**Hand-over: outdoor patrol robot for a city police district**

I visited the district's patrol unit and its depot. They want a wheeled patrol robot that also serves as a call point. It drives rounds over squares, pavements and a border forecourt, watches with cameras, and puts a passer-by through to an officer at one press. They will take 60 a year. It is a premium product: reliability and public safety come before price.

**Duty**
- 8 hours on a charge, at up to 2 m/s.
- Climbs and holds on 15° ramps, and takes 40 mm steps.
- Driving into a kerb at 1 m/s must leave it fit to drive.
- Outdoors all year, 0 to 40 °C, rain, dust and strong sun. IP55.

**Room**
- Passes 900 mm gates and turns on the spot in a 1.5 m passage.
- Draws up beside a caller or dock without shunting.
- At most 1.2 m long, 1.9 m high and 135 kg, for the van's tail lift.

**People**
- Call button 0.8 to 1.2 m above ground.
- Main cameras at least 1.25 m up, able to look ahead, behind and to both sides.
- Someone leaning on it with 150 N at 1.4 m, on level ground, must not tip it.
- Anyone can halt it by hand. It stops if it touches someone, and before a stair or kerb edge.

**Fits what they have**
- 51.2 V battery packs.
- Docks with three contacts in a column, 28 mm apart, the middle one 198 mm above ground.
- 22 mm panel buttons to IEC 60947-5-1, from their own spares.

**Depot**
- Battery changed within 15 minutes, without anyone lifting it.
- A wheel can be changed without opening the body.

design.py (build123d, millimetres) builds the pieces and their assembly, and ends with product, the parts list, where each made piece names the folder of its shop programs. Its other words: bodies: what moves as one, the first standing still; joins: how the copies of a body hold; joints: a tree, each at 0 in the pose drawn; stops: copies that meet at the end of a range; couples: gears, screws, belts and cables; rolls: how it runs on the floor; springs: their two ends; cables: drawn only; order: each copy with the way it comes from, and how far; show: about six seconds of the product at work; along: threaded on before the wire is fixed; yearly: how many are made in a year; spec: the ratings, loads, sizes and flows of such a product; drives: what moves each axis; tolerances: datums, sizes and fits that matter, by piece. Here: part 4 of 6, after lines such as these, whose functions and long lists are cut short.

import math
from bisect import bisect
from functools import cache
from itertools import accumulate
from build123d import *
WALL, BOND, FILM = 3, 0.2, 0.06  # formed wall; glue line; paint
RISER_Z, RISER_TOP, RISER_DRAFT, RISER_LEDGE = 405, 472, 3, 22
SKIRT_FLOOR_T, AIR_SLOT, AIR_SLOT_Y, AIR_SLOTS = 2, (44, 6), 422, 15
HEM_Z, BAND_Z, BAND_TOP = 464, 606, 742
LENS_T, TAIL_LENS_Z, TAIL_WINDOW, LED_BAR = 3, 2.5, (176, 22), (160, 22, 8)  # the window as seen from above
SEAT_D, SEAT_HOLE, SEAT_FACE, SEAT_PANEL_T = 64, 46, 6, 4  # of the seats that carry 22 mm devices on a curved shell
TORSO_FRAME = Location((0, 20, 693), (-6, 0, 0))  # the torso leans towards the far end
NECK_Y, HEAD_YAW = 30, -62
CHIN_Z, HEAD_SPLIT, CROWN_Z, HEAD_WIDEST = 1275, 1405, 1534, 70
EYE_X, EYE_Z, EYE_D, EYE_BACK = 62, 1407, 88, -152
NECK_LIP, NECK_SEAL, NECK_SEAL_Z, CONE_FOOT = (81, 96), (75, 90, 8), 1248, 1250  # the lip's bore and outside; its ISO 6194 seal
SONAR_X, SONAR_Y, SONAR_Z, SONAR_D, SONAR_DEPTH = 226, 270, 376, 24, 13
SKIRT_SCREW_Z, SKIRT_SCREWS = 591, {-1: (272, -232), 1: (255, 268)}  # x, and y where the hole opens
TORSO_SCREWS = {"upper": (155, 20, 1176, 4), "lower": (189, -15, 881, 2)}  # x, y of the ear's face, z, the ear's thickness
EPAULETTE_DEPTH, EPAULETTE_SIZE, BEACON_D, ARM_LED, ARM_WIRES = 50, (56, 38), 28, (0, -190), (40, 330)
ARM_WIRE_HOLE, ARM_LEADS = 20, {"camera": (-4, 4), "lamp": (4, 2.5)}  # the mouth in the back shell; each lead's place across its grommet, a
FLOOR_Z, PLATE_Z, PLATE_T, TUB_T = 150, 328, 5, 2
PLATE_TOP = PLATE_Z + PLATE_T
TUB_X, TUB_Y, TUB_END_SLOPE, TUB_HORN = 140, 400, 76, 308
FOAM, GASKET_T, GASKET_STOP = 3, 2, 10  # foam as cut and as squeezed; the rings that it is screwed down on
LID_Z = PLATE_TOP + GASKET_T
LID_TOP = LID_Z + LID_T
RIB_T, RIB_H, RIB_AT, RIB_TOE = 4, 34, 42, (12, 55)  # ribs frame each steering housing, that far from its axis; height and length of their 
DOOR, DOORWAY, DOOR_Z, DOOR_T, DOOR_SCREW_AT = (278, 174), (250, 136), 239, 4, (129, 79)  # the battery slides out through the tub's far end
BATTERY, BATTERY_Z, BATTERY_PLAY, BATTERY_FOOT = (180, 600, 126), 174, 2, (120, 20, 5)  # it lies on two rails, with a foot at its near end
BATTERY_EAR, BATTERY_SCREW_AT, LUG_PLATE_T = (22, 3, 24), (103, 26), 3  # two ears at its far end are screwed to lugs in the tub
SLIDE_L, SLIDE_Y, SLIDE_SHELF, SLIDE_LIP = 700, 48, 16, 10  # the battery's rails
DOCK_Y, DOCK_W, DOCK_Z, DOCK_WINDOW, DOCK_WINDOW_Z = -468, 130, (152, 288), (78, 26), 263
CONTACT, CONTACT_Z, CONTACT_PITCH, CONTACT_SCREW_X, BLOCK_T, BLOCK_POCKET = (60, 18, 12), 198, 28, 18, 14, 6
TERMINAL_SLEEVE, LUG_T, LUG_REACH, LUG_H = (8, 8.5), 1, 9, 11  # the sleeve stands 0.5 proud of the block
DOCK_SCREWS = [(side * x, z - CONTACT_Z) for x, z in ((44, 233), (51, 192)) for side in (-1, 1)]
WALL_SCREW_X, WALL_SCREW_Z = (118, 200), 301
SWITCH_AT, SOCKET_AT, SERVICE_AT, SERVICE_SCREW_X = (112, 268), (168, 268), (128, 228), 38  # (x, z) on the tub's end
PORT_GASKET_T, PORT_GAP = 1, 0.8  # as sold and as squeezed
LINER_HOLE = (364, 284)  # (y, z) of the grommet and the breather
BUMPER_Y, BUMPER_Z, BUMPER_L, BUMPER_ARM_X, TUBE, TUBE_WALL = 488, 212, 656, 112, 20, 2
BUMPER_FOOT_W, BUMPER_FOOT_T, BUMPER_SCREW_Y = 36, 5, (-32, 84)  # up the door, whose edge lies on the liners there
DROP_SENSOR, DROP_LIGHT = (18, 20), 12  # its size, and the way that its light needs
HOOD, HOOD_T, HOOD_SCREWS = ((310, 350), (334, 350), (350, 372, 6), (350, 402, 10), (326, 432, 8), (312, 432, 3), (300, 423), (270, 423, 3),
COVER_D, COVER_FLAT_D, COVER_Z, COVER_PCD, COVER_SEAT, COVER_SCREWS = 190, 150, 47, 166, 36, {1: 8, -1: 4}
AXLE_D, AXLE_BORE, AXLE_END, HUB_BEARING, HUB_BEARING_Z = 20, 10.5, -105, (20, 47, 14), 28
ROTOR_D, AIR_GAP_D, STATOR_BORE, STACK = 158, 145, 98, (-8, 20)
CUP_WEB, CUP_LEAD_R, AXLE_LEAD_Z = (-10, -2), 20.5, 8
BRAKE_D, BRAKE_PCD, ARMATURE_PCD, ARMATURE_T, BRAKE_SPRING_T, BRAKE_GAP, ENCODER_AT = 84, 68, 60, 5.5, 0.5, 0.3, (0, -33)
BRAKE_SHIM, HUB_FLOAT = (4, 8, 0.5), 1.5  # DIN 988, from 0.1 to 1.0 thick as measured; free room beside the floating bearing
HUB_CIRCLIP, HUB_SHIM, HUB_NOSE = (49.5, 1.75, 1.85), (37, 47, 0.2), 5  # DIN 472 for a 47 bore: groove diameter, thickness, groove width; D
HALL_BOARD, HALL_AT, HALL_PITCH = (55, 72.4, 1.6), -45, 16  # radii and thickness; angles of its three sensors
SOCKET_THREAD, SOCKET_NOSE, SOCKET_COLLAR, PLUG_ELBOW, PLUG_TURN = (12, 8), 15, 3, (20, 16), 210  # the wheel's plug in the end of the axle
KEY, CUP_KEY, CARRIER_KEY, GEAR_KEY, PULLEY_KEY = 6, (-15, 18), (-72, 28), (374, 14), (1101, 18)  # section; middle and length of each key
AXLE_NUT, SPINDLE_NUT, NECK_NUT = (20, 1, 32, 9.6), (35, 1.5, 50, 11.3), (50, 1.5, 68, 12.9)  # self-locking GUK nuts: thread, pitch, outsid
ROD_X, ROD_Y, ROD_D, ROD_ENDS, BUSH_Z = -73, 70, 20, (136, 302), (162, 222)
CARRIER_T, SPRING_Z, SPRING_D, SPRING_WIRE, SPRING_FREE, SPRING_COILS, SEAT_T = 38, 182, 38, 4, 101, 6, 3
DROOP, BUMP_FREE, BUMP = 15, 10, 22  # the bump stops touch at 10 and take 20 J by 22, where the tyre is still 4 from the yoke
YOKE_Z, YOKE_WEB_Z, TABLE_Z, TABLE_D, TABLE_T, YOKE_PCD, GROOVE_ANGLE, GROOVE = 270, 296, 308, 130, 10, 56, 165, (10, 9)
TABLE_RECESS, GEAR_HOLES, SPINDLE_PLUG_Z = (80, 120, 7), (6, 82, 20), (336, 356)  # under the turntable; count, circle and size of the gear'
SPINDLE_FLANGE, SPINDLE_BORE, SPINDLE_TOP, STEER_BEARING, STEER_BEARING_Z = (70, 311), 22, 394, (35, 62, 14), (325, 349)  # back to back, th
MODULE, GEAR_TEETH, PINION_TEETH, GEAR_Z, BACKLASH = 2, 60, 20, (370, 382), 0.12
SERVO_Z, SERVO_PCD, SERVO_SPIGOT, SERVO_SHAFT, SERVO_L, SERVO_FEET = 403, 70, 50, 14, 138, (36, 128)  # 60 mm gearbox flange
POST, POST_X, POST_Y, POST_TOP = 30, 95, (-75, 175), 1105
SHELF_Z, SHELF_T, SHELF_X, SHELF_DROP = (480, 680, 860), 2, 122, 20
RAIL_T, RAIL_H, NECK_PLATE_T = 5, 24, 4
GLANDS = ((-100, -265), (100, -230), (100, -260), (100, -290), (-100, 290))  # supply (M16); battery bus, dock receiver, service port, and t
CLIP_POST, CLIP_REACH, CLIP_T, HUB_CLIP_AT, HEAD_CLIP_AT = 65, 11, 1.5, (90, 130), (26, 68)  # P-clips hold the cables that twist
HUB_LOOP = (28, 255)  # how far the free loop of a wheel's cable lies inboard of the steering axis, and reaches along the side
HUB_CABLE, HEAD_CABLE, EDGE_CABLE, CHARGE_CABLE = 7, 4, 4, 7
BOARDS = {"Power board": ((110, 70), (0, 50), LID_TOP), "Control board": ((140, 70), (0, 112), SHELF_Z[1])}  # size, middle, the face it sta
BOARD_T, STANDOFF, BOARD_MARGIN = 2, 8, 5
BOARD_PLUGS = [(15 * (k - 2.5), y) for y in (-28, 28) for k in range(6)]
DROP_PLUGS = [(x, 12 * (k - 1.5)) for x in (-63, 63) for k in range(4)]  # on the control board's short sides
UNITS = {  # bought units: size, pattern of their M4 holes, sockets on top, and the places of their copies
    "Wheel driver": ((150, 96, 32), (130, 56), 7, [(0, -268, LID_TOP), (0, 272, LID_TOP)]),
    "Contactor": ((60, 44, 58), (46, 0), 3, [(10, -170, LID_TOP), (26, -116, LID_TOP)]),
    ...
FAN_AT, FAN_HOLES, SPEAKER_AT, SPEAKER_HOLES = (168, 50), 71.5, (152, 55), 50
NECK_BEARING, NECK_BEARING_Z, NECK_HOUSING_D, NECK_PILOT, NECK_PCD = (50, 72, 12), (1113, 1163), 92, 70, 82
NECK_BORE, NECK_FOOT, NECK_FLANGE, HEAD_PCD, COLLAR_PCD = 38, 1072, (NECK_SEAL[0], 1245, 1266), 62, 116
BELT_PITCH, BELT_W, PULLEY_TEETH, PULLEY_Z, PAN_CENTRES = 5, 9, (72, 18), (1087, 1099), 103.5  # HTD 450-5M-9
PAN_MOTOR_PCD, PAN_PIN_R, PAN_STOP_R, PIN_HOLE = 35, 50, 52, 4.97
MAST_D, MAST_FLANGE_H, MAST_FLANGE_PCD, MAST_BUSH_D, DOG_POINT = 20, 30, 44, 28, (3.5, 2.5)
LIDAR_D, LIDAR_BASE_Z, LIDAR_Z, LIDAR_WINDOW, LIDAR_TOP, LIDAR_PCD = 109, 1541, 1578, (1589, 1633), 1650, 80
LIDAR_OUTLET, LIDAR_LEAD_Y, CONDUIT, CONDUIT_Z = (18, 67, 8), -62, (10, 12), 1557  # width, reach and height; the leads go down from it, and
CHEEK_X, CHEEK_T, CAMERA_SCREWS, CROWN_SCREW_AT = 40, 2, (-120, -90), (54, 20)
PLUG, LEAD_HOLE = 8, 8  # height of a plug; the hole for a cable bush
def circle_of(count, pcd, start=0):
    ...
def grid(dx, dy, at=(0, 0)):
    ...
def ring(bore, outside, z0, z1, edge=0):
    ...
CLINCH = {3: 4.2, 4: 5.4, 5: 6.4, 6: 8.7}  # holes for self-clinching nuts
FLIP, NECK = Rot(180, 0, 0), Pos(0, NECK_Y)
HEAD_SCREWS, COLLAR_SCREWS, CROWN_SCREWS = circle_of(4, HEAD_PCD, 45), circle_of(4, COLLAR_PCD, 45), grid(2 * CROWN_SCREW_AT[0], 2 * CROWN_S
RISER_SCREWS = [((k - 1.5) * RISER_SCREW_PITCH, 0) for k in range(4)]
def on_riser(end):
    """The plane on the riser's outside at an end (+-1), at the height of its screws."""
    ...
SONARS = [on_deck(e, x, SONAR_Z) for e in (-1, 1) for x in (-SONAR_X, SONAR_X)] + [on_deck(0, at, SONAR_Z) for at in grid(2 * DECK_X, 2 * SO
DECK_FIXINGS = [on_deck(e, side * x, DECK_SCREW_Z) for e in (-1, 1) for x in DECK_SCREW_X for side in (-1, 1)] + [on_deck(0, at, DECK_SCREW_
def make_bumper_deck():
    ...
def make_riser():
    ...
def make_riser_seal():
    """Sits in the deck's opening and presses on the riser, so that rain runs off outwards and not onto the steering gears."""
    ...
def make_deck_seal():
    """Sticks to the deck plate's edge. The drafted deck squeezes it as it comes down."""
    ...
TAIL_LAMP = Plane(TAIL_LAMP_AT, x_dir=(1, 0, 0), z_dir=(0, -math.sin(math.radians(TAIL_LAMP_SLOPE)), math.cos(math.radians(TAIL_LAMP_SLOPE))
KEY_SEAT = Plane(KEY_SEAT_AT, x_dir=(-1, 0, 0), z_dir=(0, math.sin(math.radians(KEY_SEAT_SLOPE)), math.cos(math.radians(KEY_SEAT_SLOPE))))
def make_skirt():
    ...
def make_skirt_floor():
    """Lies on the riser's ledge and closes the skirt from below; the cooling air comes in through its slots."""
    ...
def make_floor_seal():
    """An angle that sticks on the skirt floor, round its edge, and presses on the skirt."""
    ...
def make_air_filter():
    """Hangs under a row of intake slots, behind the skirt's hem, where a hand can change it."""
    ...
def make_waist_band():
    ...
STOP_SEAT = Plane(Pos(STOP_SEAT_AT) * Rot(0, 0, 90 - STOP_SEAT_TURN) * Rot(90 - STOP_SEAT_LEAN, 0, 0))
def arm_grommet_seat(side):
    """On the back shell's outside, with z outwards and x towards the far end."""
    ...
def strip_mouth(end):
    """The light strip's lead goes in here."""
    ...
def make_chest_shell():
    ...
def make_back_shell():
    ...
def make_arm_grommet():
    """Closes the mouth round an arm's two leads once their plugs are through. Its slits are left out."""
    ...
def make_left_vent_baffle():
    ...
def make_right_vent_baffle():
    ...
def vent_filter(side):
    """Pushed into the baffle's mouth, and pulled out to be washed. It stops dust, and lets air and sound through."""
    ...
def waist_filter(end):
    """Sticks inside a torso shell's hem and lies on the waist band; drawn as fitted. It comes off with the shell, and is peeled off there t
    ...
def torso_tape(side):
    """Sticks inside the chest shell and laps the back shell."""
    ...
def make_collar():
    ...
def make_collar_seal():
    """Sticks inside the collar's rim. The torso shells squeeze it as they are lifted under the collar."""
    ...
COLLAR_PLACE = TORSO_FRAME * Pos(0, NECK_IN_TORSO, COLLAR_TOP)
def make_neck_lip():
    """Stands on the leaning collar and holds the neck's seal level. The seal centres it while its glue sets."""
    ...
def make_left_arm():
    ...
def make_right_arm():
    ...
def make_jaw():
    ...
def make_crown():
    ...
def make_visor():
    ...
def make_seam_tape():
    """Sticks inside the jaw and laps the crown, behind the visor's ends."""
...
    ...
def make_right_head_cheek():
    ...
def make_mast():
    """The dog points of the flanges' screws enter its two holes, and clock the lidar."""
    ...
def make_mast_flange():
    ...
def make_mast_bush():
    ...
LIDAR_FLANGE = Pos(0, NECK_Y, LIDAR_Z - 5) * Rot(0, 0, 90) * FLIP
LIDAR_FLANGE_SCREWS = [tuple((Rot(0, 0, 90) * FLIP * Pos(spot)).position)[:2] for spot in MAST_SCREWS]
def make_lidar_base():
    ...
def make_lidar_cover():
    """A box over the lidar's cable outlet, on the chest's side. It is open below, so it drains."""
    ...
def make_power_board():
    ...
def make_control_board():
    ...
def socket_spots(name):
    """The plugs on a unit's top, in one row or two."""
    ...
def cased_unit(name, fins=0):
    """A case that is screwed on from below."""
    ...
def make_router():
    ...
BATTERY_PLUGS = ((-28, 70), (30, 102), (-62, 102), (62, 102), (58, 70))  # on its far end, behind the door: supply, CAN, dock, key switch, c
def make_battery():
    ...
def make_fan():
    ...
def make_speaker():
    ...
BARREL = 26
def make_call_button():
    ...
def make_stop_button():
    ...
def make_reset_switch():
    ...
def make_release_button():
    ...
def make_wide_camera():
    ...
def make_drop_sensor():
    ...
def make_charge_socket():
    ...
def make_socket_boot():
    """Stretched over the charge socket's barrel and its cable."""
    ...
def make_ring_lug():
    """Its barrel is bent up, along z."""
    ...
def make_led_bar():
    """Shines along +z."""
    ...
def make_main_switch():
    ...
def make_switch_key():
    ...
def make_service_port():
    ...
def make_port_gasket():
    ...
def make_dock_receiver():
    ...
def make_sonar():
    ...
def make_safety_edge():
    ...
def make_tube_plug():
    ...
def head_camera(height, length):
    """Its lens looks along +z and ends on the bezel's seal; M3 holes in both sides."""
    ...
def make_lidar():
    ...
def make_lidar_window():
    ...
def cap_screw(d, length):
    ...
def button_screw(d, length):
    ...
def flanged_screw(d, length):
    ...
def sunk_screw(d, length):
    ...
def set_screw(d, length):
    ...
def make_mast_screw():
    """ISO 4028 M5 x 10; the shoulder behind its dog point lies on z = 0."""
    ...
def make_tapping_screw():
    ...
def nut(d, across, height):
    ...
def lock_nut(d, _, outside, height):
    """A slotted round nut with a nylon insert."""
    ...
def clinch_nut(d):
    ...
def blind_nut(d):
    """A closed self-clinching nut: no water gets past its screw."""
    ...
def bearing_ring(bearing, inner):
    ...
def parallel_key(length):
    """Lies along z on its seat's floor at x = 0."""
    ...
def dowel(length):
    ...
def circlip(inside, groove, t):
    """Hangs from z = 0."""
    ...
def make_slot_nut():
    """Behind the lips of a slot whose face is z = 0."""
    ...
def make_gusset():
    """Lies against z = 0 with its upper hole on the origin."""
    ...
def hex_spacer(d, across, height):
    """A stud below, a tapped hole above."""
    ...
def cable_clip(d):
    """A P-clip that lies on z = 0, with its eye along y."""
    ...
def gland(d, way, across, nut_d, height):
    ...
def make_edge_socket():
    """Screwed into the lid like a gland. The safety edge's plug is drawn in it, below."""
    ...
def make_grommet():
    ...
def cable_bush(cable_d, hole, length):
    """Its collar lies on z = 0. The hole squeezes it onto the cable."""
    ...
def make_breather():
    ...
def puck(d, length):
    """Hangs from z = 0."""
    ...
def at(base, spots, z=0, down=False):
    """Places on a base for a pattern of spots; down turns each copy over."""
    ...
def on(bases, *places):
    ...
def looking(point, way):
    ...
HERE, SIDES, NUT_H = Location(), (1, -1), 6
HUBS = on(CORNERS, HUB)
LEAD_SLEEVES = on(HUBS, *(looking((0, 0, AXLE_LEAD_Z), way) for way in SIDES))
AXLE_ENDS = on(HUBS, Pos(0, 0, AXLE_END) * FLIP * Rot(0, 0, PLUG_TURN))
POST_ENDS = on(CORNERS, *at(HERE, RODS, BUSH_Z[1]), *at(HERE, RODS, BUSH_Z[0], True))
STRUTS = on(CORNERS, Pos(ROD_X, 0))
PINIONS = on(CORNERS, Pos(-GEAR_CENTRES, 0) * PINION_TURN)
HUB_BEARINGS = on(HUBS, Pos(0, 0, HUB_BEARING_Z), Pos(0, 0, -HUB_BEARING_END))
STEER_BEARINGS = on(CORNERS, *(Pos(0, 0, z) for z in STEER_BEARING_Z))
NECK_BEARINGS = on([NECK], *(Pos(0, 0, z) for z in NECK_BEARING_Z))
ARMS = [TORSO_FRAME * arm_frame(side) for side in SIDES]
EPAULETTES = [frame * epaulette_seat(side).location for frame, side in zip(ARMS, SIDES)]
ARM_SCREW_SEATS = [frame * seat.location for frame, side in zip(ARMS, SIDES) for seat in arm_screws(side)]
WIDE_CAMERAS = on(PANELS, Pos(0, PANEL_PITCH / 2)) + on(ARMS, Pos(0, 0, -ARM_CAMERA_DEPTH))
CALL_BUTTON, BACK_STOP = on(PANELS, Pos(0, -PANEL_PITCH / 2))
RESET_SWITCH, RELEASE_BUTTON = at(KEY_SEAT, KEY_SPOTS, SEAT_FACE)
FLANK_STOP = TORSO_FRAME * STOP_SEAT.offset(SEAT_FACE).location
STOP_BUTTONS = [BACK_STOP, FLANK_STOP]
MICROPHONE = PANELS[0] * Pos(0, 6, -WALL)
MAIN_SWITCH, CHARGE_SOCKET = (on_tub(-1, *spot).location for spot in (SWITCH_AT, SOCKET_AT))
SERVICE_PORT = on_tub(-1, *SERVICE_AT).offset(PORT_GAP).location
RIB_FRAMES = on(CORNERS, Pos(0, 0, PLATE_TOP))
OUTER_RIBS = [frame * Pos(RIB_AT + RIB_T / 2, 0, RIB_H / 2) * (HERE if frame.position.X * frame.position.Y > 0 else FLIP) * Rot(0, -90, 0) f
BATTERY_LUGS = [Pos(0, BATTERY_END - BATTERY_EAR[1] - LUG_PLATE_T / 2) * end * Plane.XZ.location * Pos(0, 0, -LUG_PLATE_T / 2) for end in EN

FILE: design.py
BATTERY_SEATS = [looking((side * BATTERY_SCREW_AT[0], BATTERY_END, BATTERY_Z + BATTERY_SCREW_AT[1]), 1) for side in SIDES]
SHIM_SEATS = on(HUBS, *at(HERE, ARMATURE_SCREWS, SPRING_FACE))
RISER_FIXINGS = [seat for end in (-1, 1) for seat in at(on_riser(end), RISER_SCREWS)]
DECK_NUTS, RISER_NUTS = (on(seats, Pos(0, 0, -WALL - GASKET_T - BRACKET_T) * FLIP) for seats in (DECK_FIXINGS, RISER_FIXINGS))
COVER_PADS = on(DECK_FIXINGS + RISER_FIXINGS, Pos(0, 0, -WALL - GASKET_T))
TERMINAL_SEATS = at(DOCK, TERMINALS, TUB_T + BLOCK_POCKET + TERMINAL_SLEEVE[1])
WALL_SEATS = at(on_tub(-1, 0, WALL_SCREW_Z), WALL_SCREWS)
CLIP_SEATS = on(HUB_CLIPS + HEAD_CLIPS, Pos(CLIP_REACH, 0))
DROP_SEATS = [hood * beam for hand, hood in HOODS for beam in drop_beams(hand)]
PANEL_NUTS = (on(WIDE_CAMERAS + [CALL_BUTTON, BACK_STOP], Pos(0, 0, -WALL - NUT_H)) + on([FLANK_STOP, RESET_SWITCH, RELEASE_BUTTON], Pos(0, 0, -SEAT_PANEL_T - NUT_H))
              + on([MAIN_SWITCH, CHARGE_SOCKET], Pos(0, 0, -TUB_T - NUT_H)))
LED_BARS = on(ARMS, Pos(*ARM_LED, BOND) * Rot(0, 0, 90)) + on([TAIL_LAMP], Pos(0, 0, TAIL_LENS_Z))
BEACONS = on(EPAULETTES, Pos(0, 0, -1.2))
GROMMETS = on(ENDS, Plane((TUB_T - TUB_X, *LINER_HOLE), z_dir=(-1, 0, 0)).location)
ARM_GROMMETS = [TORSO_FRAME * arm_grommet_seat(side) for side in SIDES]
EYES = [HEAD_FRAME * eye_plane(side).location for side in SIDES]
CAMERA_SCREW_SEATS = [HEAD_FRAME * Plane((side * (CHEEK_X - CHEEK_T), y, EYE_Z), z_dir=(-side, 0, 0)).location for side in SIDES for y in CAMERA_SCREWS]
MAST_FLANGES = [NECK * Pos(0, 0, SHELF_Z[2]), LIDAR_FLANGE]
LIDAR = NECK * Pos(0, 0, LIDAR_Z)
TORSO_SEATS = [(side, level) for level in TORSO_SCREWS for side in SIDES]
SKIRT_SEATS = [(side, end) for end in (-1, 1) for side in SIDES]
LID_SEATS, POST_SEATS, SEAL_T = at(HERE, unit_screws(LID_TOP), LID_Z, True), at(HERE, POSTS, LID_Z, True), 1
SHELF_SCREWS = [at(HERE, unit_screws(z), z - SHELF_T, True) for z in SHELF_Z]
FAN_SCREWS = at(HERE, fan_screws(1) + fan_screws(-1), SHELF_Z[1] - SHELF_T, True)
SPEAKER_SCREWS = at(HERE, speaker_screws(1) + speaker_screws(-1), SHELF_Z[2])
BOARD_PLACES = {name: Pos(*middle, z + STANDOFF) for name, (_, middle, z) in BOARDS.items()}


def unit_places(name):
    return [Pos(place) for place in UNITS[name][3]]


def copies(piece, places):
    return [place * piece for place in places]


if __name__ == "__main__":
    assembly = Compound(children=[
        # chassis
        HERE * make_tub(),  # Tub-1
        *copies(make_left_well_liner(), ENDS),  # Left well liner
        *copies(make_right_well_liner(), ENDS),  # Right well liner
        Pos(0, 0, PLATE_Z) * make_deck_plate(),  # Deck plate-1
        *copies(make_inner_rib(), on(RIB_FRAMES, Plane.YZ.offset(-RIB_AT - RIB_T / 2).location)),  # Inner rib
        *copies(make_cross_rib(), on(RIB_FRAMES, *(Plane.XZ.offset(side * RIB_AT - RIB_T / 2).location for side in SIDES))),  # Cross rib
        *copies(make_outer_rib(), OUTER_RIBS),  # Outer rib
        Pos(0, 0, PLATE_Z) * make_deck_seal(),  # Deck seal-1
        *copies(make_deck_bracket(), [bracket_place(seat) for seat in DECK_FIXINGS]),  # Deck bracket
        *copies(make_riser_rail(), [bracket_place(on_riser(end)) for end in (-1, 1)]),  # Riser rail
        DOCK.location * make_dock_housing(),  # Dock housing-1
        *copies(make_dock_cheek(), [Pos(x, DOCK_Y) * Plane.YZ.location for x in (-DOCK_W / 2, DOCK_W / 2 - TUB_T)]),  # Dock cheek
        *copies(make_battery_rail(), [Pos(0, SLIDE_Y) * end * Pos(BATTERY[0] / 2, 0, BATTERY_Z) for end in ENDS]),  # Battery rail
        Plane((0, -BATTERY_END - BATTERY_FOOT[1] - 3 * TUB_T, FLOOR_Z + TUB_T), x_dir=(-1, 0, 0), z_dir=(0, 1, 0)).location * make_battery_keeper(),  # Battery keeper-1
        *copies(make_battery_lug(), BATTERY_LUGS),  # Battery lug
        *copies(clinch_nut(5), on(BATTERY_SEATS, Pos(0, 0, -BATTERY_EAR[1] - LUG_PLATE_T) * FLIP)),  # Lug nut
        *copies(clinch_nut(5), DECK_NUTS),  # Bracket nut
        *copies(clinch_nut(4), RISER_NUTS),  # Rail nut
        *copies(ring(5.5, 16, 0, FOAM), COVER_PADS),  # Cover pad
        *copies(blind_nut(5), at(DOOR_SEAT, DOOR_SCREWS, -TUB_T, True)),  # Door nut
        *copies(blind_nut(6), at(BUMPER_FOOT, BUMPER_SCREWS, -DOOR_T, True)),  # Bumper nut
        *copies(blind_nut(3), at(SERVICE_PORT, grid(2 * SERVICE_SCREW_X, 0), -PORT_GAP - TUB_T, True)),  # Port nut
        *copies(blind_nut(5), on(WALL_SEATS, Pos(0, 0, -TUB_T) * FLIP)),  # Wall nut
        *copies(button_screw(5, 6), WALL_SEATS),  # Wall screw
        DOCK.location * Pos(0, 0, TUB_T) * make_contact_block(),  # Contact block-1
        *copies(make_charging_contact(), at(DOCK, CONTACTS, TUB_T + BLOCK_POCKET)),  # Charging contact
        *copies(cap_screw(4, 14), at(DOCK, CONTACT_SCREWS, TUB_T + BLOCK_T)),  # Contact screw
        *copies(ring(4.3, TERMINAL_SLEEVE[0], -TERMINAL_SLEEVE[1], 0), TERMINAL_SEATS),  # Terminal sleeve
        *copies(make_ring_lug(), TERMINAL_SEATS),  # Ring lug
        *copies(ring(4.3, 9, 0, 0.5), on(TERMINAL_SEATS, Pos(0, 0, LUG_T))),  # Terminal washer
        *copies(cap_screw(4, 16), on(TERMINAL_SEATS, Pos(0, 0, LUG_T + 0.5))),  # Terminal screw
        *copies(button_screw(4, 10), at(DOCK, DOCK_SCREWS, 0, True)),  # Dock screw
        DOCK.location * Pos(0, DOCK_WINDOW_Z - CONTACT_Z) * make_dock_receiver(),  # Dock receiver-1
        MAIN_SWITCH * make_main_switch(),  # Main switch-1
        MAIN_SWITCH * make_switch_key(),  # Switch key-1
        CHARGE_SOCKET * make_charge_socket(),  # Charge socket-1
        CHARGE_SOCKET * make_socket_boot(),  # Socket boot-1
        SERVICE_PORT * make_port_gasket(),  # Port gasket-1
        SERVICE_PORT * make_service_port(),  # Service port-1
        *copies(button_screw(3, 8), at(SERVICE_PORT, grid(2 * SERVICE_SCREW_X, 0), 3)),  # Port screw
        GROMMETS[0] * make_breather(),  # Breather-1
        GROMMETS[1] * make_grommet(),  # Grommet-1
        *copies(make_left_drop_hood(), [hood for hand, hood in HOODS if hand > 0]),  # Left drop hood
        *copies(make_right_drop_hood(), [hood for hand, hood in HOODS if hand < 0]),  # Right drop hood
        *copies(make_drop_sensor(), DROP_SEATS),  # Drop sensor
        *copies(button_screw(4, 8), [seat for hand, hood in HOODS for seat in at(hood, hood_screws(hand), HOOD_T)]),  # Hood screw
        *copies(nut(22, 27, NUT_H), PANEL_NUTS),  # Panel nut
        *copies(make_bumper_foot(), at(BUMPER_FOOT, BUMPER_FEET[::-1])),  # Bumper foot
        *copies(make_bumper_arm(), at(Pos(0, BUMPER_ROOT, BUMPER_Z), BUMPER_FEET)),  # Bumper arm
        Pos(0, BUMPER_Y, BUMPER_Z) * Rot(0, 0, 90) * make_bumper_bar(),  # Bumper bar-1
        *copies(make_tube_plug(), [Pos(side * BUMPER_L / 2, BUMPER_Y, BUMPER_Z) * Rot(0, side * 90, 0) for side in SIDES]),  # Tube plug
        Pos(0, BUMPER_Y + TUBE / 2, BUMPER_Z) * make_safety_edge(),  # Safety edge-1
        *copies(cap_screw(6, 14), at(BUMPER_FOOT, BUMPER_SCREWS, BUMPER_FOOT_T)),  # Bumper screw

        BUMPER_FOOT.location * Pos(BUMPER_ARM_X, 0, -DOOR_T) * FLIP * cable_bush(EDGE_CABLE, LEAD_HOLE, GASKET_T + DOOR_T + 3),  # Cable bush-1
        DOOR_PLACE * make_battery_door(),  # Battery door-1
        DOOR_PLACE * Pos(0, 0, -FOAM) * make_door_gasket(),  # Door gasket-1
        *copies(ring(5.3, GASKET_STOP, 0, GASKET_T), at(HERE, LID_SCREWS, PLATE_TOP) + at(DOOR_SEAT, DOOR_SCREWS)),  # Stop ring
        *copies(button_screw(5, 12), at(DOOR_PLACE, DOOR_SCREWS, DOOR_T)),  # Door screw
        Pos(0, 0, BATTERY_Z) * make_battery(),  # Battery-1
        *copies(flanged_screw(5, 12), BATTERY_SEATS),  # Battery screw
        # wheels
        *copies(make_axle(), HUBS),  # Axle
        *copies(ring(6, LEAD_HOLE + 0.2, AXLE_BORE / 2 - 0.5, 14.5), LEAD_SLEEVES),  # Lead sleeve
        *copies(make_axle_socket(), AXLE_ENDS),  # Axle socket
        *copies(make_hub_plug(), AXLE_ENDS),  # Hub plug
        *copies(parallel_key(CUP_KEY[1]), on(HUBS, Pos(AXLE_D / 2 - AXLE_KEY_DEPTH, 0, CUP_KEY[0]))),  # Cup key
        *copies(parallel_key(CARRIER_KEY[1]), on(HUBS, Pos(AXLE_D / 2 - AXLE_KEY_DEPTH, 0, CARRIER_KEY[0]))),  # Axle key
        *copies(make_stator_cup(), HUBS),  # Stator cup
        *copies(make_hub_stator(), HUBS),  # Hub stator
        *copies(make_hall_board(), on(HUBS, Rot(0, 0, HALL_AT))),  # Hall board
        *copies(make_brake_magnet(), HUBS),  # Brake magnet
        *copies(cap_screw(4, 16), on(HUBS, *at(HERE, BRAKE_SCREWS, CUP_WEB[0], True))),  # Brake screw
        *copies(make_encoder_head(), HUBS),  # Encoder head
        *copies(cap_screw(3, 12), on(HUBS, *at(HERE, ENCODER_SCREWS, CUP_WEB[0] - 6, True))),  # Encoder screw
        *copies(make_seal_sleeve(), HUBS),  # Seal sleeve
        *copies(bearing_ring(HUB_BEARING, True), HUB_BEARINGS),  # Hub bearing inner
        *copies(bearing_ring(HUB_BEARING, False), HUB_BEARINGS),  # Hub bearing outer
        *copies(make_inner_cover(), on(HUBS, FLIP)),  # Inner cover
        *copies(ring(HUB_SHIM[0], HUB_SHIM[1] - 0.1, -HUB_SHIM[2], 0), on(HUBS, FLIP * Pos(0, 0, HUB_BEARING_Z))),  # Hub shim
        *copies(circlip(39, *HUB_CIRCLIP[:2]), on(HUBS, FLIP * Pos(0, 0, CLIP_FACE + HUB_CIRCLIP[1]))),  # Hub circlip
        *copies(lip_seal(*SEAL), on(HUBS, FLIP * Pos(0, 0, SEAL_Z))),  # Hub seal
        *copies(make_encoder_ring(), HUBS),  # Encoder ring
        *copies(make_rim(), HUBS),  # Rim
        *copies(make_hub_rotor(), HUBS),  # Hub rotor
        *copies(make_tyre(), HUBS),  # Tyre
        *copies(make_outer_cover(), HUBS),  # Outer cover
        *copies(make_brake_armature(), HUBS),  # Brake armature
        *copies(make_brake_spring(), HUBS),  # Brake spring
        *copies(ring(BRAKE_SHIM[0] + 0.1, BRAKE_SHIM[1], 0, BRAKE_SHIM[2]), SHIM_SEATS),  # Brake shim
        *copies(button_screw(4, 8), on(HUBS, *at(HERE, ARMATURE_SCREWS, ARMATURE_Z[1], True))),  # Armature screw
        *copies(cap_screw(4, 14), on(HUBS, *at(HERE, cover_screws(1), COVER_SEAT))),  # Outer cover screw
        *copies(cap_screw(4, 14), on(HUBS, *at(FLIP, cover_screws(-1), COVER_SEAT))),  # Inner cover screw
        *copies(lock_nut(*AXLE_NUT), on(HUBS, Pos(0, 0, CARRIER_FACES[0]) * FLIP)),  # Axle nut
        # suspension
        *copies(make_carrier(), on(HUBS, Pos(0, 0, ROD_X))),  # Carrier
        *copies(make_guide_bush(), POST_ENDS),  # Guide bush
        *copies(make_rod_wiper(), POST_ENDS),  # Rod wiper
        *copies(make_guide_rod(), on(CORNERS, *at(HERE, RODS, ROD_ENDS[0]))),  # Guide rod
        *copies(ring(*BUFFER, BUSH_Z[1] + BUMP_FREE - YOKE_Z, 0, 1), on(CORNERS, *at(HERE, RODS, YOKE_Z))),  # Bump stop
        *copies(ring(*BUFFER, 0, DROOP_STOP_T, 0.5), on(CORNERS, *at(HERE, RODS, DROOP_STOP_Z))),  # Droop stop
        *copies(ring(*ROD_WASHER[:2], -ROD_WASHER[2], 0), on(CORNERS, *at(HERE, RODS, DROOP_STOP_Z))),  # Rod washer
        *copies(make_rod_circlip(), on(CORNERS, *at(HERE, RODS, ROD_GROOVE_Z))),  # Rod circlip
        *copies(make_rod_cap(), on(CORNERS, *at(HERE, RODS, ROD_ENDS[0]))),  # Rod cap
        *copies(ring(*ROD_LOCK_WASHER[:2], 0, ROD_LOCK_WASHER[2]), on(CORNERS, *at(HERE, RODS, TABLE_Z))),  # Rod lock washer
        *copies(cap_screw(8, 20), on(CORNERS, *at(HERE, RODS, TABLE_Z + ROD_LOCK_WASHER[2]))),  # Upper rod screw
        *copies(make_damper_body(), on(STRUTS, Pos(0, 0, SPRING_Z))),  # Damper body
        *copies(make_damper_rod(), on(STRUTS, Pos(0, 0, SPRING_Z))),  # Damper rod
        *copies(make_coil_spring(), on(STRUTS, Pos(0, 0, SPRING_Z + SEAT_T))),  # Coil spring
        *copies(make_spring_seat(), on(STRUTS, Pos(0, 0, YOKE_Z))),  # Spring seat
        *copies(nut(6, 10, 7), on(STRUTS, Pos(0, 0, TABLE_Z))),  # Damper nut
        *copies(make_yoke(), CORNERS),  # Yoke
        # steering
        *copies(make_turntable(), CORNERS),  # Turntable
        *copies(make_spindle(), CORNERS),  # Spindle
        *copies(cap_screw(6, 16), on(CORNERS, *at(HERE, YOKE_SCREWS, YOKE_WEB_Z + 6, True))),  # Yoke screw
        *copies(make_steering_housing(), CORNERS),  # Steering housing
        *copies(bearing_ring(STEER_BEARING, True), STEER_BEARINGS),  # Steering bearing inner
        *copies(bearing_ring(STEER_BEARING, False), STEER_BEARINGS),  # Steering bearing outer
        *copies(make_steering_inner_spacer(), on(STEER_BEARINGS[::2], Pos(0, 0, STEER_BEARING[2]))),  # Steering inner spacer
        *copies(make_steering_outer_spacer(), on(STEER_BEARINGS[::2], Pos(0, 0, STEER_BEARING[2]))),  # Steering outer spacer
        *copies(circlip(56, *CIRCLIP), STEER_BEARINGS[::2]),  # Circlip
        *copies(cap_screw(6, 12), on(CORNERS, *at(HERE, HOUSING_SCREWS, PLATE_TOP))),  # Housing screw
        *copies(make_steering_gear(), CORNERS),  # Steering gear
        *copies(parallel_key(GEAR_KEY[1]), on(CORNERS, Pos(STEER_BEARING[0] / 2 - AXLE_KEY_DEPTH, 0, GEAR_KEY[0]))),  # Gear key
        *copies(lock_nut(*SPINDLE_NUT), on(CORNERS, Pos(0, 0, GEAR_Z[1]))),  # Spindle nut
        *copies(make_spindle_bush(), on(CORNERS, Pos(0, 0, SPINDLE_TOP))),  # Spindle bush
        *copies(ring(HUB_CABLE, SPINDLE_BORE + 3, *SPINDLE_PLUG_Z), CORNERS),  # Spindle plug
        *copies(make_servo_bracket(), on(CORNERS, SERVO)),  # Servo bracket
        *copies(make_steering_servo(), on(CORNERS, SERVO)),  # Steering servo
        *copies(make_servo_shaft(), on(CORNERS, SERVO * PINION_TURN)),  # Servo shaft
        *copies(cap_screw(5, 12), on(CORNERS, *at(SERVO, SERVO_SCREWS, -3, True))),  # Servo screw
        *copies(make_steering_pinion(), PINIONS),  # Steering pinion
        *copies(set_screw(5, 8), on(PINIONS, *at(Plane.XZ, [(0, PINION_SCREW_Z)], 15))),  # Pinion screw
        *copies(cap_screw(5, 8), on(CORNERS, *at(HERE, SERVO_FOOT_SCREWS, PLATE_TOP + 3))),  # Bracket screw
        *copies(hex_spacer(4, 7, CLIP_POST), on(CLIP_SEATS, Pos(0, 0, -CLIP_POST))),  # Clip spacer
        *copies(cable_clip(HUB_CABLE), HUB_CLIPS),  # Hub cable clip
        *copies(cable_clip(HEAD_CABLE), HEAD_CLIPS),  # Head cable clip
        *copies(button_screw(4, 8), on(CLIP_SEATS, Pos(0, 0, CLIP_T))),  # Clip screw
        # rack and electrics
        Pos(0, 0, PLATE_TOP) * make_lid_gasket(),  # Lid gasket-1
        Pos(0, 0, LID_Z) * make_lid(),  # Lid-1
        *copies(cap_screw(5, 12), at(HERE, LID_SCREWS, LID_TOP)),  # Lid screw
        Pos(*GLANDS[0], LID_TOP) * gland(16, 11, 19, 21.2, 25),  # Supply gland-1
        *copies(gland(12, 6.5, 15, 16.7, 22), at(HERE, GLANDS[1:4], LID_TOP)),  # Gland
        Pos(*GLANDS[4], LID_TOP) * make_edge_socket(),  # Edge socket-1
        *copies(blind_nut(6), at(HERE, GUSSET_FEET, LID_Z, True)),  # Gusset nut
        *copies(make_post(), at(HERE, POSTS, LID_TOP)),  # Post
        *copies(ring(8.4, 14, 0, SEAL_T), POST_SEATS),  # Post seal
        *copies(button_screw(8, 25), on(POST_SEATS, Pos(0, 0, SEAL_T)) + at(HERE, POSTS, NECK_PLATE_TOP)),  # Post screw
        *copies(make_slot_nut(), on(GUSSET_FACES + RAIL_FACES + SHELF_FACES)),  # Slot nut
        *copies(make_gusset(), on(GUSSET_FACES)),  # Gusset
        *copies(button_screw(6, 12), on(GUSSET_FACES, Pos(0, 0, GUSSET_T)) + on(RAIL_FACES, Pos(0, 0, RAIL_T))),  # Long slot screw
        *copies(button_screw(6, 10), on(SHELF_FACES, Pos(0, 0, SHELF_T))),  # Short slot screw
        *copies(button_screw(6, 14), at(HERE, GUSSET_FEET, LID_TOP + GUSSET_T)),  # Gusset screw
        Pos(0, 0, SHELF_Z[0]) * make_lower_shelf(),  # Lower shelf-1
        Pos(0, 0, SHELF_Z[1]) * make_middle_shelf(),  # Middle shelf-1
        Pos(0, 0, SHELF_Z[2]) * make_upper_shelf(),  # Upper shelf-1
        *copies(clinch_nut(4), at(HERE, clip_posts(HEAD_CLIPS), SHELF_Z[2] - SHELF_T, True)),  # Shelf nut
        looking((0, POST_Y[0] - POST / 2, SKIRT_SCREW_Z), -1) * make_near_skirt_rail(),  # Near skirt rail-1
        looking((0, POST_Y[1] + POST / 2, SKIRT_SCREW_Z), 1) * make_far_skirt_rail(),  # Far skirt rail-1
        *copies(cased_unit("Wheel driver", 5), unit_places("Wheel driver")),  # Wheel driver
        *copies(cased_unit("Contactor"), unit_places("Contactor")),  # Contactor
        *copies(cased_unit("Pre-charge resistor"), unit_places("Pre-charge resistor")),  # Pre-charge resistor
        *copies(cased_unit("Fuse block"), unit_places("Fuse block")),  # Fuse block
        *copies(cased_unit("Main converter", 2), unit_places("Main converter")),  # Converter 24 V
        *copies(cased_unit("Converter", 4), unit_places("Converter")[:1]),  # Converter 12 V
        *copies(cased_unit("Converter", 4), unit_places("Converter")[1:]),  # Converter 5 V
        *copies(cased_unit("Safety relay"), unit_places("Safety relay")),  # Safety relay
        *copies(cased_unit("Computer", 7), unit_places("Computer")),  # Computer
        *copies(cased_unit("Network switch"), unit_places("Network switch")),  # Network switch
        *copies(make_router(), unit_places("Router")),  # Router
        *copies(cased_unit("Intercom"), unit_places("Intercom")),  # Intercom
        *copies(cased_unit("Inertial unit"), unit_places("Inertial unit")),  # Inertial unit
        *copies(make_fan(), [Pos(side * FAN_AT[0], FAN_AT[1], SHELF_Z[1]) for side in SIDES]),  # Fan
        *copies(make_speaker(), [Pos(side * SPEAKER_AT[0], SPEAKER_AT[1], SHELF_Z[2] - SHELF_T) * FLIP for side in SIDES]),  # Speaker
        *copies(ring(4.2, 8, 0, SEAL_T), LID_SEATS),  # Unit seal
        *copies(button_screw(4, 12), on(LID_SEATS, Pos(0, 0, SEAL_T))),  # Lid unit screw
        *copies(button_screw(4, 10), SHELF_SCREWS[0]),  # Lower shelf screw
        *copies(button_screw(4, 10), SHELF_SCREWS[1] + FAN_SCREWS),  # Middle shelf screw
        *copies(button_screw(4, 10), SHELF_SCREWS[2] + at(NECK, MAST_SCREWS, SHELF_Z[2] - SHELF_T, True)),  # Upper shelf screw
        *copies(button_screw(4, 10), SPEAKER_SCREWS),  # Speaker screw
        *copies(hex_spacer(3, 5.5, STANDOFF), at(HERE, board_holes("Power board"), LID_TOP)),  # Board spacer
        *copies(ring(3, CLINCH[3], 0, STANDOFF + SHELF_T), at(HERE, board_holes("Control board"), SHELF_Z[1] - SHELF_T)),  # Board standoff
        BOARD_PLACES["Power board"] * make_power_board(),  # Power board-1
        BOARD_PLACES["Control board"] * make_control_board(),  # Control board-1
        *copies(button_screw(3, 6), [seat for name, place in BOARD_PLACES.items() for seat in at(place, board_holes(name, (0, 0)), BOARD_T)]),  # Board screw
        # neck
        Pos(0, 0, POST_TOP) * make_neck_plate(),  # Neck plate-1
        NECK * make_neck_housing(),  # Neck housing-1
        *copies(button_screw(5, 12), at(NECK, NECK_SCREWS, POST_TOP, True)),  # Neck screw
        *copies(bearing_ring(NECK_BEARING, True), NECK_BEARINGS),  # Neck bearing inner
        *copies(bearing_ring(NECK_BEARING, False), NECK_BEARINGS),  # Neck bearing outer
        NECK_BEARINGS[0] * Pos(0, 0, NECK_BEARING[2]) * make_neck_inner_spacer(),  # Neck inner spacer-1
        NECK_BEARINGS[0] * Pos(0, 0, NECK_BEARING[2]) * make_neck_outer_spacer(),  # Neck outer spacer-1
        NECK * make_collar_seat(),  # Collar seat-1
        *copies(cap_screw(4, 14), at(NECK, NECK_SCREWS, NECK_TOP + 5)),  # Seat screw
        HEAD_FRAME * make_neck_shaft(),  # Neck shaft-1
        HEAD_FRAME * Pos(NECK_BEARING[0] / 2 - AXLE_KEY_DEPTH, 0, PULLEY_KEY[0]) * parallel_key(PULLEY_KEY[1]),  # Pulley key-1
        HEAD_FRAME * make_neck_pulley(),  # Neck pulley-1
        HEAD_FRAME * Pos(0, 0, PULLEY_Z[0]) * FLIP * lock_nut(*NECK_NUT),  # Neck nut-1
        HEAD_FRAME * Pos(*PAN_PIN[0], PULLEY_Z[0] + 1) * dowel(16),  # Pulley pin-1
        NECK * Pos(0, PAN_STOP_R, POST_TOP) * FLIP * cap_screw(5, 12),  # Pan stop screw-1
        NECK * Pos(0, PAN_STOP_R, NECK_PLATE_TOP) * nut(5, 8, 6.2),  # Pan stop nut-1
        PAN_MOTOR * make_pan_motor(),  # Pan motor-1
        PAN_MOTOR * make_pan_motor_shaft(),  # Pan motor shaft-1
        *copies(button_screw(4, 10), at(PAN_MOTOR, PAN_MOTOR_SCREWS, -NECK_PLATE_T, True)),  # Pan motor screw
        PAN_MOTOR * make_motor_pulley(),  # Motor pulley-1
        *copies(set_screw(4, 6), [PAN_MOTOR * Plane.XZ.location * Pos(0, PULLEY_Z[0] - 5 - NECK_PLATE_TOP, 9.5)]),  # Pulley screw
        NECK * Pos(0, 0, sum(PULLEY_Z) / 2) * make_neck_belt(),  # Neck belt-1
        NECK * Pos(0, 0, MAST_Z[0]) * make_mast(),  # Mast-1
        *copies(make_mast_flange(), MAST_FLANGES),  # Mast flange
        *copies(make_mast_screw(), on(MAST_FLANGES, *at(Plane.YZ, [(0, MAST_SET_Z)], MAST_D / 2))),  # Mast screw
        # skin
        HERE * make_bumper_deck(),  # Bumper deck-1
        HERE * make_riser_seal(),  # Riser seal-1
        *copies(flanged_screw(5, 12), on(DECK_FIXINGS)),  # Deck screw
        *copies(make_sonar(), on(SONARS)),  # Sonar
        HERE * make_riser(),  # Riser-1
        Pos(0, 0, RISER_TOP + BOND) * make_skirt_floor(),  # Skirt floor-1
        Pos(0, 0, RISER_TOP + BOND) * make_floor_seal(),  # Floor seal-1
        *copies(make_air_filter(), at(HERE, grid(0, 2 * AIR_SLOT_Y), RISER_TOP + BOND)),  # Air filter
        *copies(flanged_screw(4, 12), RISER_FIXINGS),  # Riser screw
        HERE * make_skirt(),  # Skirt-1
        HERE * make_waist_band(),  # Waist band-1
        Pos(skirt_seat(1, -1)) * make_left_near_skirt_boss(),  # Left near skirt boss-1
        Pos(skirt_seat(-1, -1)) * make_right_near_skirt_boss(),  # Right near skirt boss-1
        Pos(skirt_seat(1, 1)) * make_left_far_skirt_boss(),  # Left far skirt boss-1
        Pos(skirt_seat(-1, 1)) * make_right_far_skirt_boss(),  # Right far skirt boss-1
        *copies(cap_screw(4, 12), [looking(skirt_seat(side, end), end) * Pos(0, 0, 6) for side, end in SKIRT_SEATS]),  # Skirt screw
        TAIL_LAMP.location * make_tail_lamp_rim(),  # Tail lamp rim-1
        TAIL_LAMP.location * Pos(0, 0, TAIL_LENS_Z) * make_tail_lamp_lens(),  # Tail lamp lens-1
        KEY_SEAT.location * make_key_seat(),  # Key seat-1
        TORSO_FRAME * STOP_SEAT.location * make_stop_seat(),  # Stop seat-1
        *copies(make_stop_button(), STOP_BUTTONS),  # Stop button
        RESET_SWITCH * make_reset_switch(),  # Reset switch-1
        RELEASE_BUTTON * make_release_button(),  # Release button-1
        TORSO_FRAME * make_chest_shell(),  # Chest shell-1
        TORSO_FRAME * make_back_shell(),  # Back shell-1
        *copies(make_arm_grommet(), ARM_GROMMETS),  # Arm grommet
        TORSO_FRAME * make_left_vent_baffle(),  # Left vent baffle-1
        TORSO_FRAME * make_right_vent_baffle(),  # Right vent baffle-1
        TORSO_FRAME * vent_filter(1),  # Left vent filter-1
        TORSO_FRAME * vent_filter(-1),  # Right vent filter-1
        TORSO_FRAME * waist_filter(-1),  # Chest waist filter-1
        TORSO_FRAME * waist_filter(1),  # Back waist filter-1
        TORSO_FRAME * torso_tape(1),  # Left torso tape-1
        TORSO_FRAME * torso_tape(-1),  # Right torso tape-1
        Pos(torso_seat(1, "upper")) * make_left_upper_chest_boss(),  # Left upper chest boss-1
        Pos(torso_seat(-1, "upper")) * make_right_upper_chest_boss(),  # Right upper chest boss-1
        Pos(torso_seat(1, "lower")) * make_left_lower_chest_boss(),  # Left lower chest boss-1
        Pos(torso_seat(-1, "lower")) * make_right_lower_chest_boss(),  # Right lower chest boss-1
        Pos(torso_seat(1, "upper", True)) * make_left_upper_back_boss(),  # Left upper back boss-1
        Pos(torso_seat(-1, "upper", True)) * make_right_upper_back_boss(),  # Right upper back boss-1
        Pos(torso_seat(1, "lower", True)) * make_left_lower_back_boss(),  # Left lower back boss-1
        Pos(torso_seat(-1, "lower", True)) * make_right_lower_back_boss(),  # Right lower back boss-1
        *copies(ring(4, 5, -8, 0), [looking(torso_seat(*seat, True), -1) for seat in TORSO_SEATS]),  # Boss insert
        *copies(cap_screw(4, 20), [looking(torso_seat(*seat), -1) * Pos(0, 0, 6) for seat in TORSO_SEATS]),  # Torso screw
        TORSO_FRAME * light_strip(-1),  # Chest light strip-1
        TORSO_FRAME * light_strip(1),  # Back light strip-1

        TORSO_FRAME * make_call_panel(),  # Call panel-1
        TORSO_FRAME * make_back_panel(),  # Back panel-1
        CALL_BUTTON * make_call_button(),  # Call button-1
        MICROPHONE * puck(20, 6),  # Microphone-1
        *copies(make_wide_camera(), WIDE_CAMERAS),  # Wide camera
        ARMS[0] * make_left_arm_mount(),  # Left arm mount-1
        ARMS[1] * make_right_arm_mount(),  # Right arm mount-1
        ARM_SCREW_SEATS[2] * make_left_arm_post(),  # Left arm post-1
        ARM_SCREW_SEATS[5] * make_right_arm_post(),  # Right arm post-1
        ARMS[0] * make_left_arm(),  # Left arm-1
        ARMS[1] * make_right_arm(),  # Right arm-1
        *copies(make_tapping_screw(), ARM_SCREW_SEATS),  # Arm screw
        *copies(make_arm_light_guide(), on(ARMS, Pos(0, 0, BOND))),  # Arm light guide
        *copies(make_arm_lens(), on(ARMS, Pos(0, 0, BOND + 2))),  # Arm lens
        *copies(make_epaulette(), EPAULETTES),  # Epaulette
        *copies(puck(BEACON_D - BOND, 8), BEACONS),  # LED module
        *copies(make_led_bar(), LED_BARS),  # LED bar
        TORSO_FRAME * make_collar(),  # Collar-1
        TORSO_FRAME * make_collar_seal(),  # Collar seal-1
        *copies(make_tapping_screw(), at(COLLAR_PLACE, COLLAR_SCREWS, FILM)),  # Collar screw
        NECK * make_neck_lip(),  # Neck lip-1
        NECK * Pos(0, 0, NECK_SEAL_Z) * lip_seal(*NECK_SEAL),  # Neck seal-1
        # head
        HEAD_FRAME * make_neck_cone(),  # Neck cone-1
        HEAD_FRAME * make_jaw(),  # Jaw-1
        HEAD_FRAME * make_visor(),  # Visor-1
        EYES[0] * make_left_eye_bezel(),  # Left eye bezel-1
        EYES[1] * make_right_eye_bezel(),  # Right eye bezel-1
        *copies(make_lens_seal(), EYES),  # Lens seal
        HEAD_FRAME * make_seam_tape(),  # Seam tape-1
        HEAD_FRAME * make_left_head_cheek(),  # Left head cheek-1
        HEAD_FRAME * make_right_head_cheek(),  # Right head cheek-1
        *copies(cap_screw(5, 25), at(HEAD_FRAME, HEAD_SCREWS, CHIN_Z + WALL + CHEEK_T)),  # Head screw
        EYES[0] * head_camera(54, 90),  # Zoom camera-1
        EYES[1] * head_camera(46, 56),  # Thermal camera-1
        *copies(cap_screw(3, 8), CAMERA_SCREW_SEATS),  # Camera screw
        *copies(clinch_nut(4), at(HEAD_FRAME, CROWN_SCREWS, CROWN_Z - WALL - CHEEK_T, True)),  # Cheek nut
        HEAD_FRAME * make_crown(),  # Crown-1
        *copies(button_screw(4, 8), at(HEAD_FRAME, CROWN_SCREWS, CROWN_Z)),  # Crown screw
        HEAD_FRAME * Pos(0, 0, CROWN_Z) * make_mast_bush(),  # Mast bush-1
        LIDAR * make_lidar_base(),  # Lidar base-1
        LIDAR * make_lidar_cover(),  # Lidar cover-1
        NECK * looking((0, 0, CONDUIT_Z), -1) * ring(CONDUIT[0], CONDUIT[1] + 0.2, MAST_D / 2 + 0.5, LIDAR_D / 2 + 0.5),  # Lidar sleeve-1
        *copies(sunk_screw(4, 12), at(LIDAR, LIDAR_FLANGE_SCREWS)),  # Base screw
        LIDAR * make_lidar(),  # Lidar-1
        LIDAR * make_lidar_window(),  # Lidar window-1
        *copies(cap_screw(4, 12), at(LIDAR, LIDAR_SCREWS, -5, True)),  # Lidar screw
    ])


# ---------------------------------------------------------------- harness
# It is tied to posts and shelves every 150; the ties are left out

BEND, FREE = 3.5, None  # bend radius in diameters; the body of a corner that hangs slack between two links
ORANGE, BLUE, GREY, DARK = "#e0661a plastic", "#2456b8 plastic", "#8c8f94 plastic", "black rubber"
MAIN, HEAVY, FEED, MOTOR = (10, ORANGE), (7, ORANGE), (5, ORANGE), (HUB_CABLE, DARK)  # 2 x 6 mm2; 2 x 2.5 or 1 x 10; 2 x 0.75; 3 x 1 with nine signal cores
CHARGE, DOCK_CORE = (CHARGE_CABLE, ORANGE), (4, ORANGE)  # 2 x 2.5 mm2; 1 x 2.5
LOW, LAMP, PHASES, CORE = (4, DARK), (2.5, DARK), (3, DARK), (1.5, GREY)  # 2 x 0.75 mm2; 2 x 0.25; the hub cable's cores, fanned out
ETHERNET, SIGNAL, THIN, SAFETY = (HEAD_CABLE, BLUE), (EDGE_CABLE, GREY), (3, GREY), (5, GREY)  # the last: 2 x 0.5 mm2 for the brakes, and six signal cores


def lead(place, *corners, body="frame"):
    """The corners of a fixed stretch, from its terminal on."""
    return [(body, (place * Pos(corner)).position) for corner in corners]


def drawn_out(stretch, corner):
    """The stretch, run on straight until it is level with the corner."""
    (_, a), (body, b) = stretch[-2:]
    ahead = (b - a).normalized()
    return [*stretch[:-1], (body, b + ahead * max((Vector(corner) - b).dot(ahead), 0))] if isinstance(corner, tuple) else stretch


def cable(kind, *route):
    """From the first lead, by corners (x, y, z) and passages, to the last lead, with every corner rounded."""
    route, corners = [*route[:-1], route[-1][::-1]], []
    for before, item, after in zip([None, *route], route, [*route[1:], None]):
        corners += lead(HERE, item) if isinstance(item, tuple) else drawn_out(drawn_out(item, after)[::-1], before)[::-1]
    runs = [(b - a).normalized() for (_, a), (_, b) in zip(corners, corners[1:])]
    through = [(*corners[0], runs[0])]
    for (body, corner), u, v in zip(corners[1:], runs, runs[1:]):
        reach = BEND * kind[0] * math.tan(math.radians(u.get_angle(v)) / 2)
        through += [] if body is FREE else [(body, corner - u * reach, u), (body, corner + v * reach, v)] if reach > 1 else [(body, corner, (u + v).normalized())]
    through.append((*corners[-1], runs[-1]))
    return {"d": kind[0], "finish": kind[1], "through": [[body, [round(v, 2) for v in spot], [round(v, 4) for v in run]] for body, spot, run in through]}


def plug(place, x=0, y=0, z=0):
    """A terminal whose cable leaves along the place's z."""
    return lead(place, (x, y, z), (x, y, z + PLUG))


def behind(place, depth=BARREL, x=0):
    return plug(place * FLIP, x, 0, depth)


def sockets(name, copy=0):
    return [plug(unit_places(name)[copy], *spot, UNITS[name][0][2] + PLUG) for spot in socket_spots(name)]


def through_lid(k):
    return lead(HERE, (*GLANDS[k], LID_Z - 3), (*GLANDS[k], LID_TOP + 25))


def battery(k, lower=0):
    return plug(looking((BATTERY_PLUGS[k][0], BATTERY_END, BATTERY_Z + BATTERY_PLUGS[k][1]), 1), 0, lower, 20)


def servo(k, side):
    return plug(CORNERS[k] * SERVO, 0, side * 14, SERVO_L + PLUG)


def sonar(k, side):
    return plug(SONARS[k].location * Pos(0, 0, -8.5) * Rot(0, side * 90, 0), 0, 0, SONAR_D / 2)


def hub_lead(k):
    """From the wheel's plug in a slack bow up to the yoke's groove, and along the steering axis through the spindle, whose bore passes its other plug.
    Nothing holds it between groove and clip: a loop of 530 takes the steering's twist, 170 degrees a metre."""
    corner, groove, top = CORNERS[k], TABLE_Z - 4, PLATE_TOP + CLIP_POST + CLIP_T + HUB_CABLE / 2
    (x, y), (inward, aside), (near, reach) = (math.copysign(1, v) for v in tuple(corner.position)[:2]), HUB_CLIP_AT, HUB_LOOP
    loop = ((near, 2 * near), (near, reach), (inward, reach), (inward, aside - 32))
    return (lead(AXLE_ENDS[k], *((PLUG_ELBOW[0] + run, 0, PLUG_ELBOW[1]) for run in (0, 30)), body=f"suspension {k + 1}") + lead(corner, (-104, -64, 226), body=FREE)
            + lead(corner * Rot(0, 0, GROOVE_ANGLE), (124, 0, groove), (0, 0, groove), body=f"steering {k + 1}")
            + lead(Pos(corner.position), (0, 0, top + 6), *((-x * a, -y * b, top) for a, b in loop)))


def hub_cores(k):
    """The socket's cores go through the axle to the windings, the encoder, the Hall board and the brake."""
    r, z, head, socket = CUP_LEAD_R, AXLE_LEAD_Z, ENCODER_AT[1] + 6, AXLE_END + SOCKET_THREAD[1]
    (x, y), board = circle_of(1, 2 * HALL_BOARD[0], HALL_AT)[0], STACK[0] - 6 - HALL_BOARD[2] / 2
    ways = ((PHASES, (0, -2, socket), (0, -2, z), (0, r, z), (0, r, -18), (0, 50, -18), (0, 57, STACK[0] - 6)),
            (CORE, (0, 3, socket), (0, 3, z - 1), (-1, -r, z - 1), (-1, -r, -14), (-1, head, -14)),
            (CORE, (2, 2, socket), (2, 2, z - 1), (1, -r, z - 1), (1, -r, board), (r + 2, -r - 2, board), (x, y, board)), (CORE, (-2, 2, socket), (-2, 2, z + 1), (0, -25, z + 2)))
    return [cable(kind, lead(HUBS[k], *corners[::-1], body=f"suspension {k + 1}")) for kind, *corners in ways]


def drop_lead(k):
    """From a drop sensor up over the ribs, inboard past the steering gear, and up by a skirt rail to a plug of its own on the control board."""
    seat, second = DROP_SEATS[k], k % 2
    sx, sy = (math.copysign(1, v) for v in tuple(seat.position)[:2])
    stub, step = lead(seat, (0, 0, -DROP_SENSOR[1]), (0, 0, -DROP_SENSOR[1] - 11)), 4 * second
    (x, y, _), low, high, lane = stub[1][1], 388 + step, 712 + step, 140 + step
    place = BOARD_PLACES["Control board"] * Pos(DROP_PLUGS[4 * (sx > 0) + (2 + second if sy > 0 else 1 - second)])
    riser = 212 if sy > 0 else -104
    level = [(230, sy * (335 + step))] * second + [(lane, sy * (335 + step)), (lane, riser)]
    way = [(x, y, low), *((sx * a, b, low) for a, b in level), (sx * lane, riser, high)]
    return cable(THIN, stub + lead(HERE, *way), (sx * lane, place.position.Y, high), plug(place, 0, 0, BOARD_T))


def eye_lead(side, length):
    """From a head camera round its cheek, down between mast and neck shaft, and in a slack loop to its clip. It is clipped with the head in the middle of its range."""
    x, gap, rear, level = side * EYE_X, side * (MAST_D + NECK_BORE) / 4, 62, SHELF_Z[2] + CLIP_POST + CLIP_T + HEAD_CABLE / 2
    return (lead(HEAD_FRAME, (x, EYE_BACK + 22 + length, EYE_Z), (x, rear, EYE_Z), (gap, rear, EYE_Z), (gap, 0, EYE_Z), (gap, 0, NECK_FOOT - 20), body="head")
            + lead(NECK, (side * 80, -side * 50, 1000), body=FREE) + lead(HERE, *((side * HEAD_CLIP_AT[0], y, level) for y in (NECK_Y, UNITS["Network switch"][3][0][1]))))


def mast_lead(x):
    """From the lidar's outlet down behind its cover, through the sleeve, and down the mast."""
    return lead(NECK, (x, LIDAR_LEAD_Y, LIDAR_Z + 0.5), (x, LIDAR_LEAD_Y, CONDUIT_Z), (x, 0, CONDUIT_Z), (x, 0, SHELF_Z[2] - SHELF_T))


def arm_lead(k, device, name):
    """From a device in an arm through the grommet in the back shell."""
    return device + lead(ARM_GROMMETS[k], *((ARM_LEADS[name][0], 0, z) for z in (20, -20)))


def arm_camera(k):
    return arm_lead(k, lead(WIDE_CAMERAS[k + 2], (0, 0, -BARREL), (0, 0, -BARREL - 16)), "camera")


def arm_lamp(k):
    return arm_lead(k, lead(LED_BARS[k], (0, -4 * SIDES[k], -LED_BAR[2]), (0, -4 * SIDES[k], -22)), "lamp")


def beacon_link(k):
    side = SIDES[k]
    return cable(LAMP, lead(BEACONS[k], (0, 0, -8), (0, 0, -20)) + lead(ARMS[k], (-26 * side, 8, -52)) + lead(LED_BARS[k], (0, 4 * side, -26), (0, 4 * side, -LED_BAR[2])))


def strip_lead(end, y):
    """Through the shell, and up over the waist band."""
    return lead(TORSO_FRAME * strip_mouth(end).location, (0, 0, BOND), (0, 0, -10)) + lead(HERE, (0, y, BAND_TOP + 22), (0, y - end * 12, BAND_TOP + 22))


FUSES, RELAY, RESISTOR, COMPUTER, SWITCH, ROUTER, INTERCOM = map(sockets, ("Fuse block", "Safety relay", "Pre-charge resistor", "Computer", "Network switch", "Router", "Intercom"))
FIRST_CONTACTOR, SECOND_CONTACTOR = sockets("Contactor"), sockets("Contactor", 1)
NEAR_DRIVER, FAR_DRIVER, RAIL_24, RAIL_12, RAIL_5 = sockets("Wheel driver"), sockets("Wheel driver", 1), sockets("Main converter"), sockets("Converter"), sockets("Converter", 1)
POWER, CONTROL = ([plug(BOARD_PLACES[name], *spot, BOARD_T) for spot in BOARD_PLUGS] for name in BOARDS)
PAN = [plug(PAN_MOTOR * Pos(0, 0, z) * Rot(0, 90, 0), 0, 0, 20 + PLUG) for z in PAN_PLUGS]
FANS = [plug(looking((side * (FAN_AT[0] - 24), FAN_AT[1] + 40, SHELF_Z[1] + 12), 1)) for side in SIDES]
SPEAKERS = [plug(looking((side * SPEAKER_AT[0], SPEAKER_AT[1] + 33, SHELF_Z[2] - 20), 1)) for side in SIDES]
EDGE_LEAD = lead(HERE, *((-BUMPER_ARM_X, y, BUMPER_Z) for y in (BUMPER_Y + TUBE / 2, BUMPER_Y - TUBE, BUMPER_ROOT + 20))) + lead(BUMPER_FOOT.location, (BUMPER_ARM_X, 0, 8), (BUMPER_ARM_X, 0, -24))
EDGE_SOCKET = Pos(*GLANDS[4], LID_TOP)
SOCKET_LEAD = lead(CHARGE_SOCKET, (0, 0, -BARREL)) + lead(GROMMETS[1], (0, 0, SOCKET_AT[0] - TUB_X + TUB_T), (0, 0, -3))
ROUND_CORNER, ALONG_WAIST = ((352, 385), (290, 452)), ((354, 202), (300, 122), (300, -122), (354, -202))
SONAR_CHAIN = ((2, 5, -1, 1, ROUND_CORNER[::-1]), (5, 4, -1, 1, ALONG_WAIST), (4, 0, -1, -1, ROUND_CORNER), (0, 1, 1, 1, ()),
               (1, 6, 1, -1, ROUND_CORNER[::-1]), (6, 7, 1, -1, ALONG_WAIST), (7, 3, 1, 1, ROUND_CORNER))  # from, to, the signs of x and y, the way inside the deck's wall

CABLES = [
    # 48 V; the battery's leads lie along the liners and are unplugged at the door before it is drawn, so none of them moves with it
    cable(MAIN, battery(0), (-100, 356, 244), through_lid(0), (-100, -228, 428), FUSES[1]),
    cable(HEAVY, FUSES[5], (-13.5, -180.5, 436), FIRST_CONTACTOR[1]),
    cable(HEAVY, FIRST_CONTACTOR[2], (39, -143, 436), SECOND_CONTACTOR[2]),
    cable(HEAVY, SECOND_CONTACTOR[1], (-5.5, -132.5, 436), FUSES[11]),
    *(cable(LAMP, RESISTOR[k], (28 + 24 * k, -80, 418), [(body, spot + Vector(0, 4.5, 0)) for body, spot in SECOND_CONTACTOR[k + 1]]) for k in (0, 1)),
    cable(HEAVY, FUSES[3], (-45, -230, 410), NEAR_DRIVER[2]),
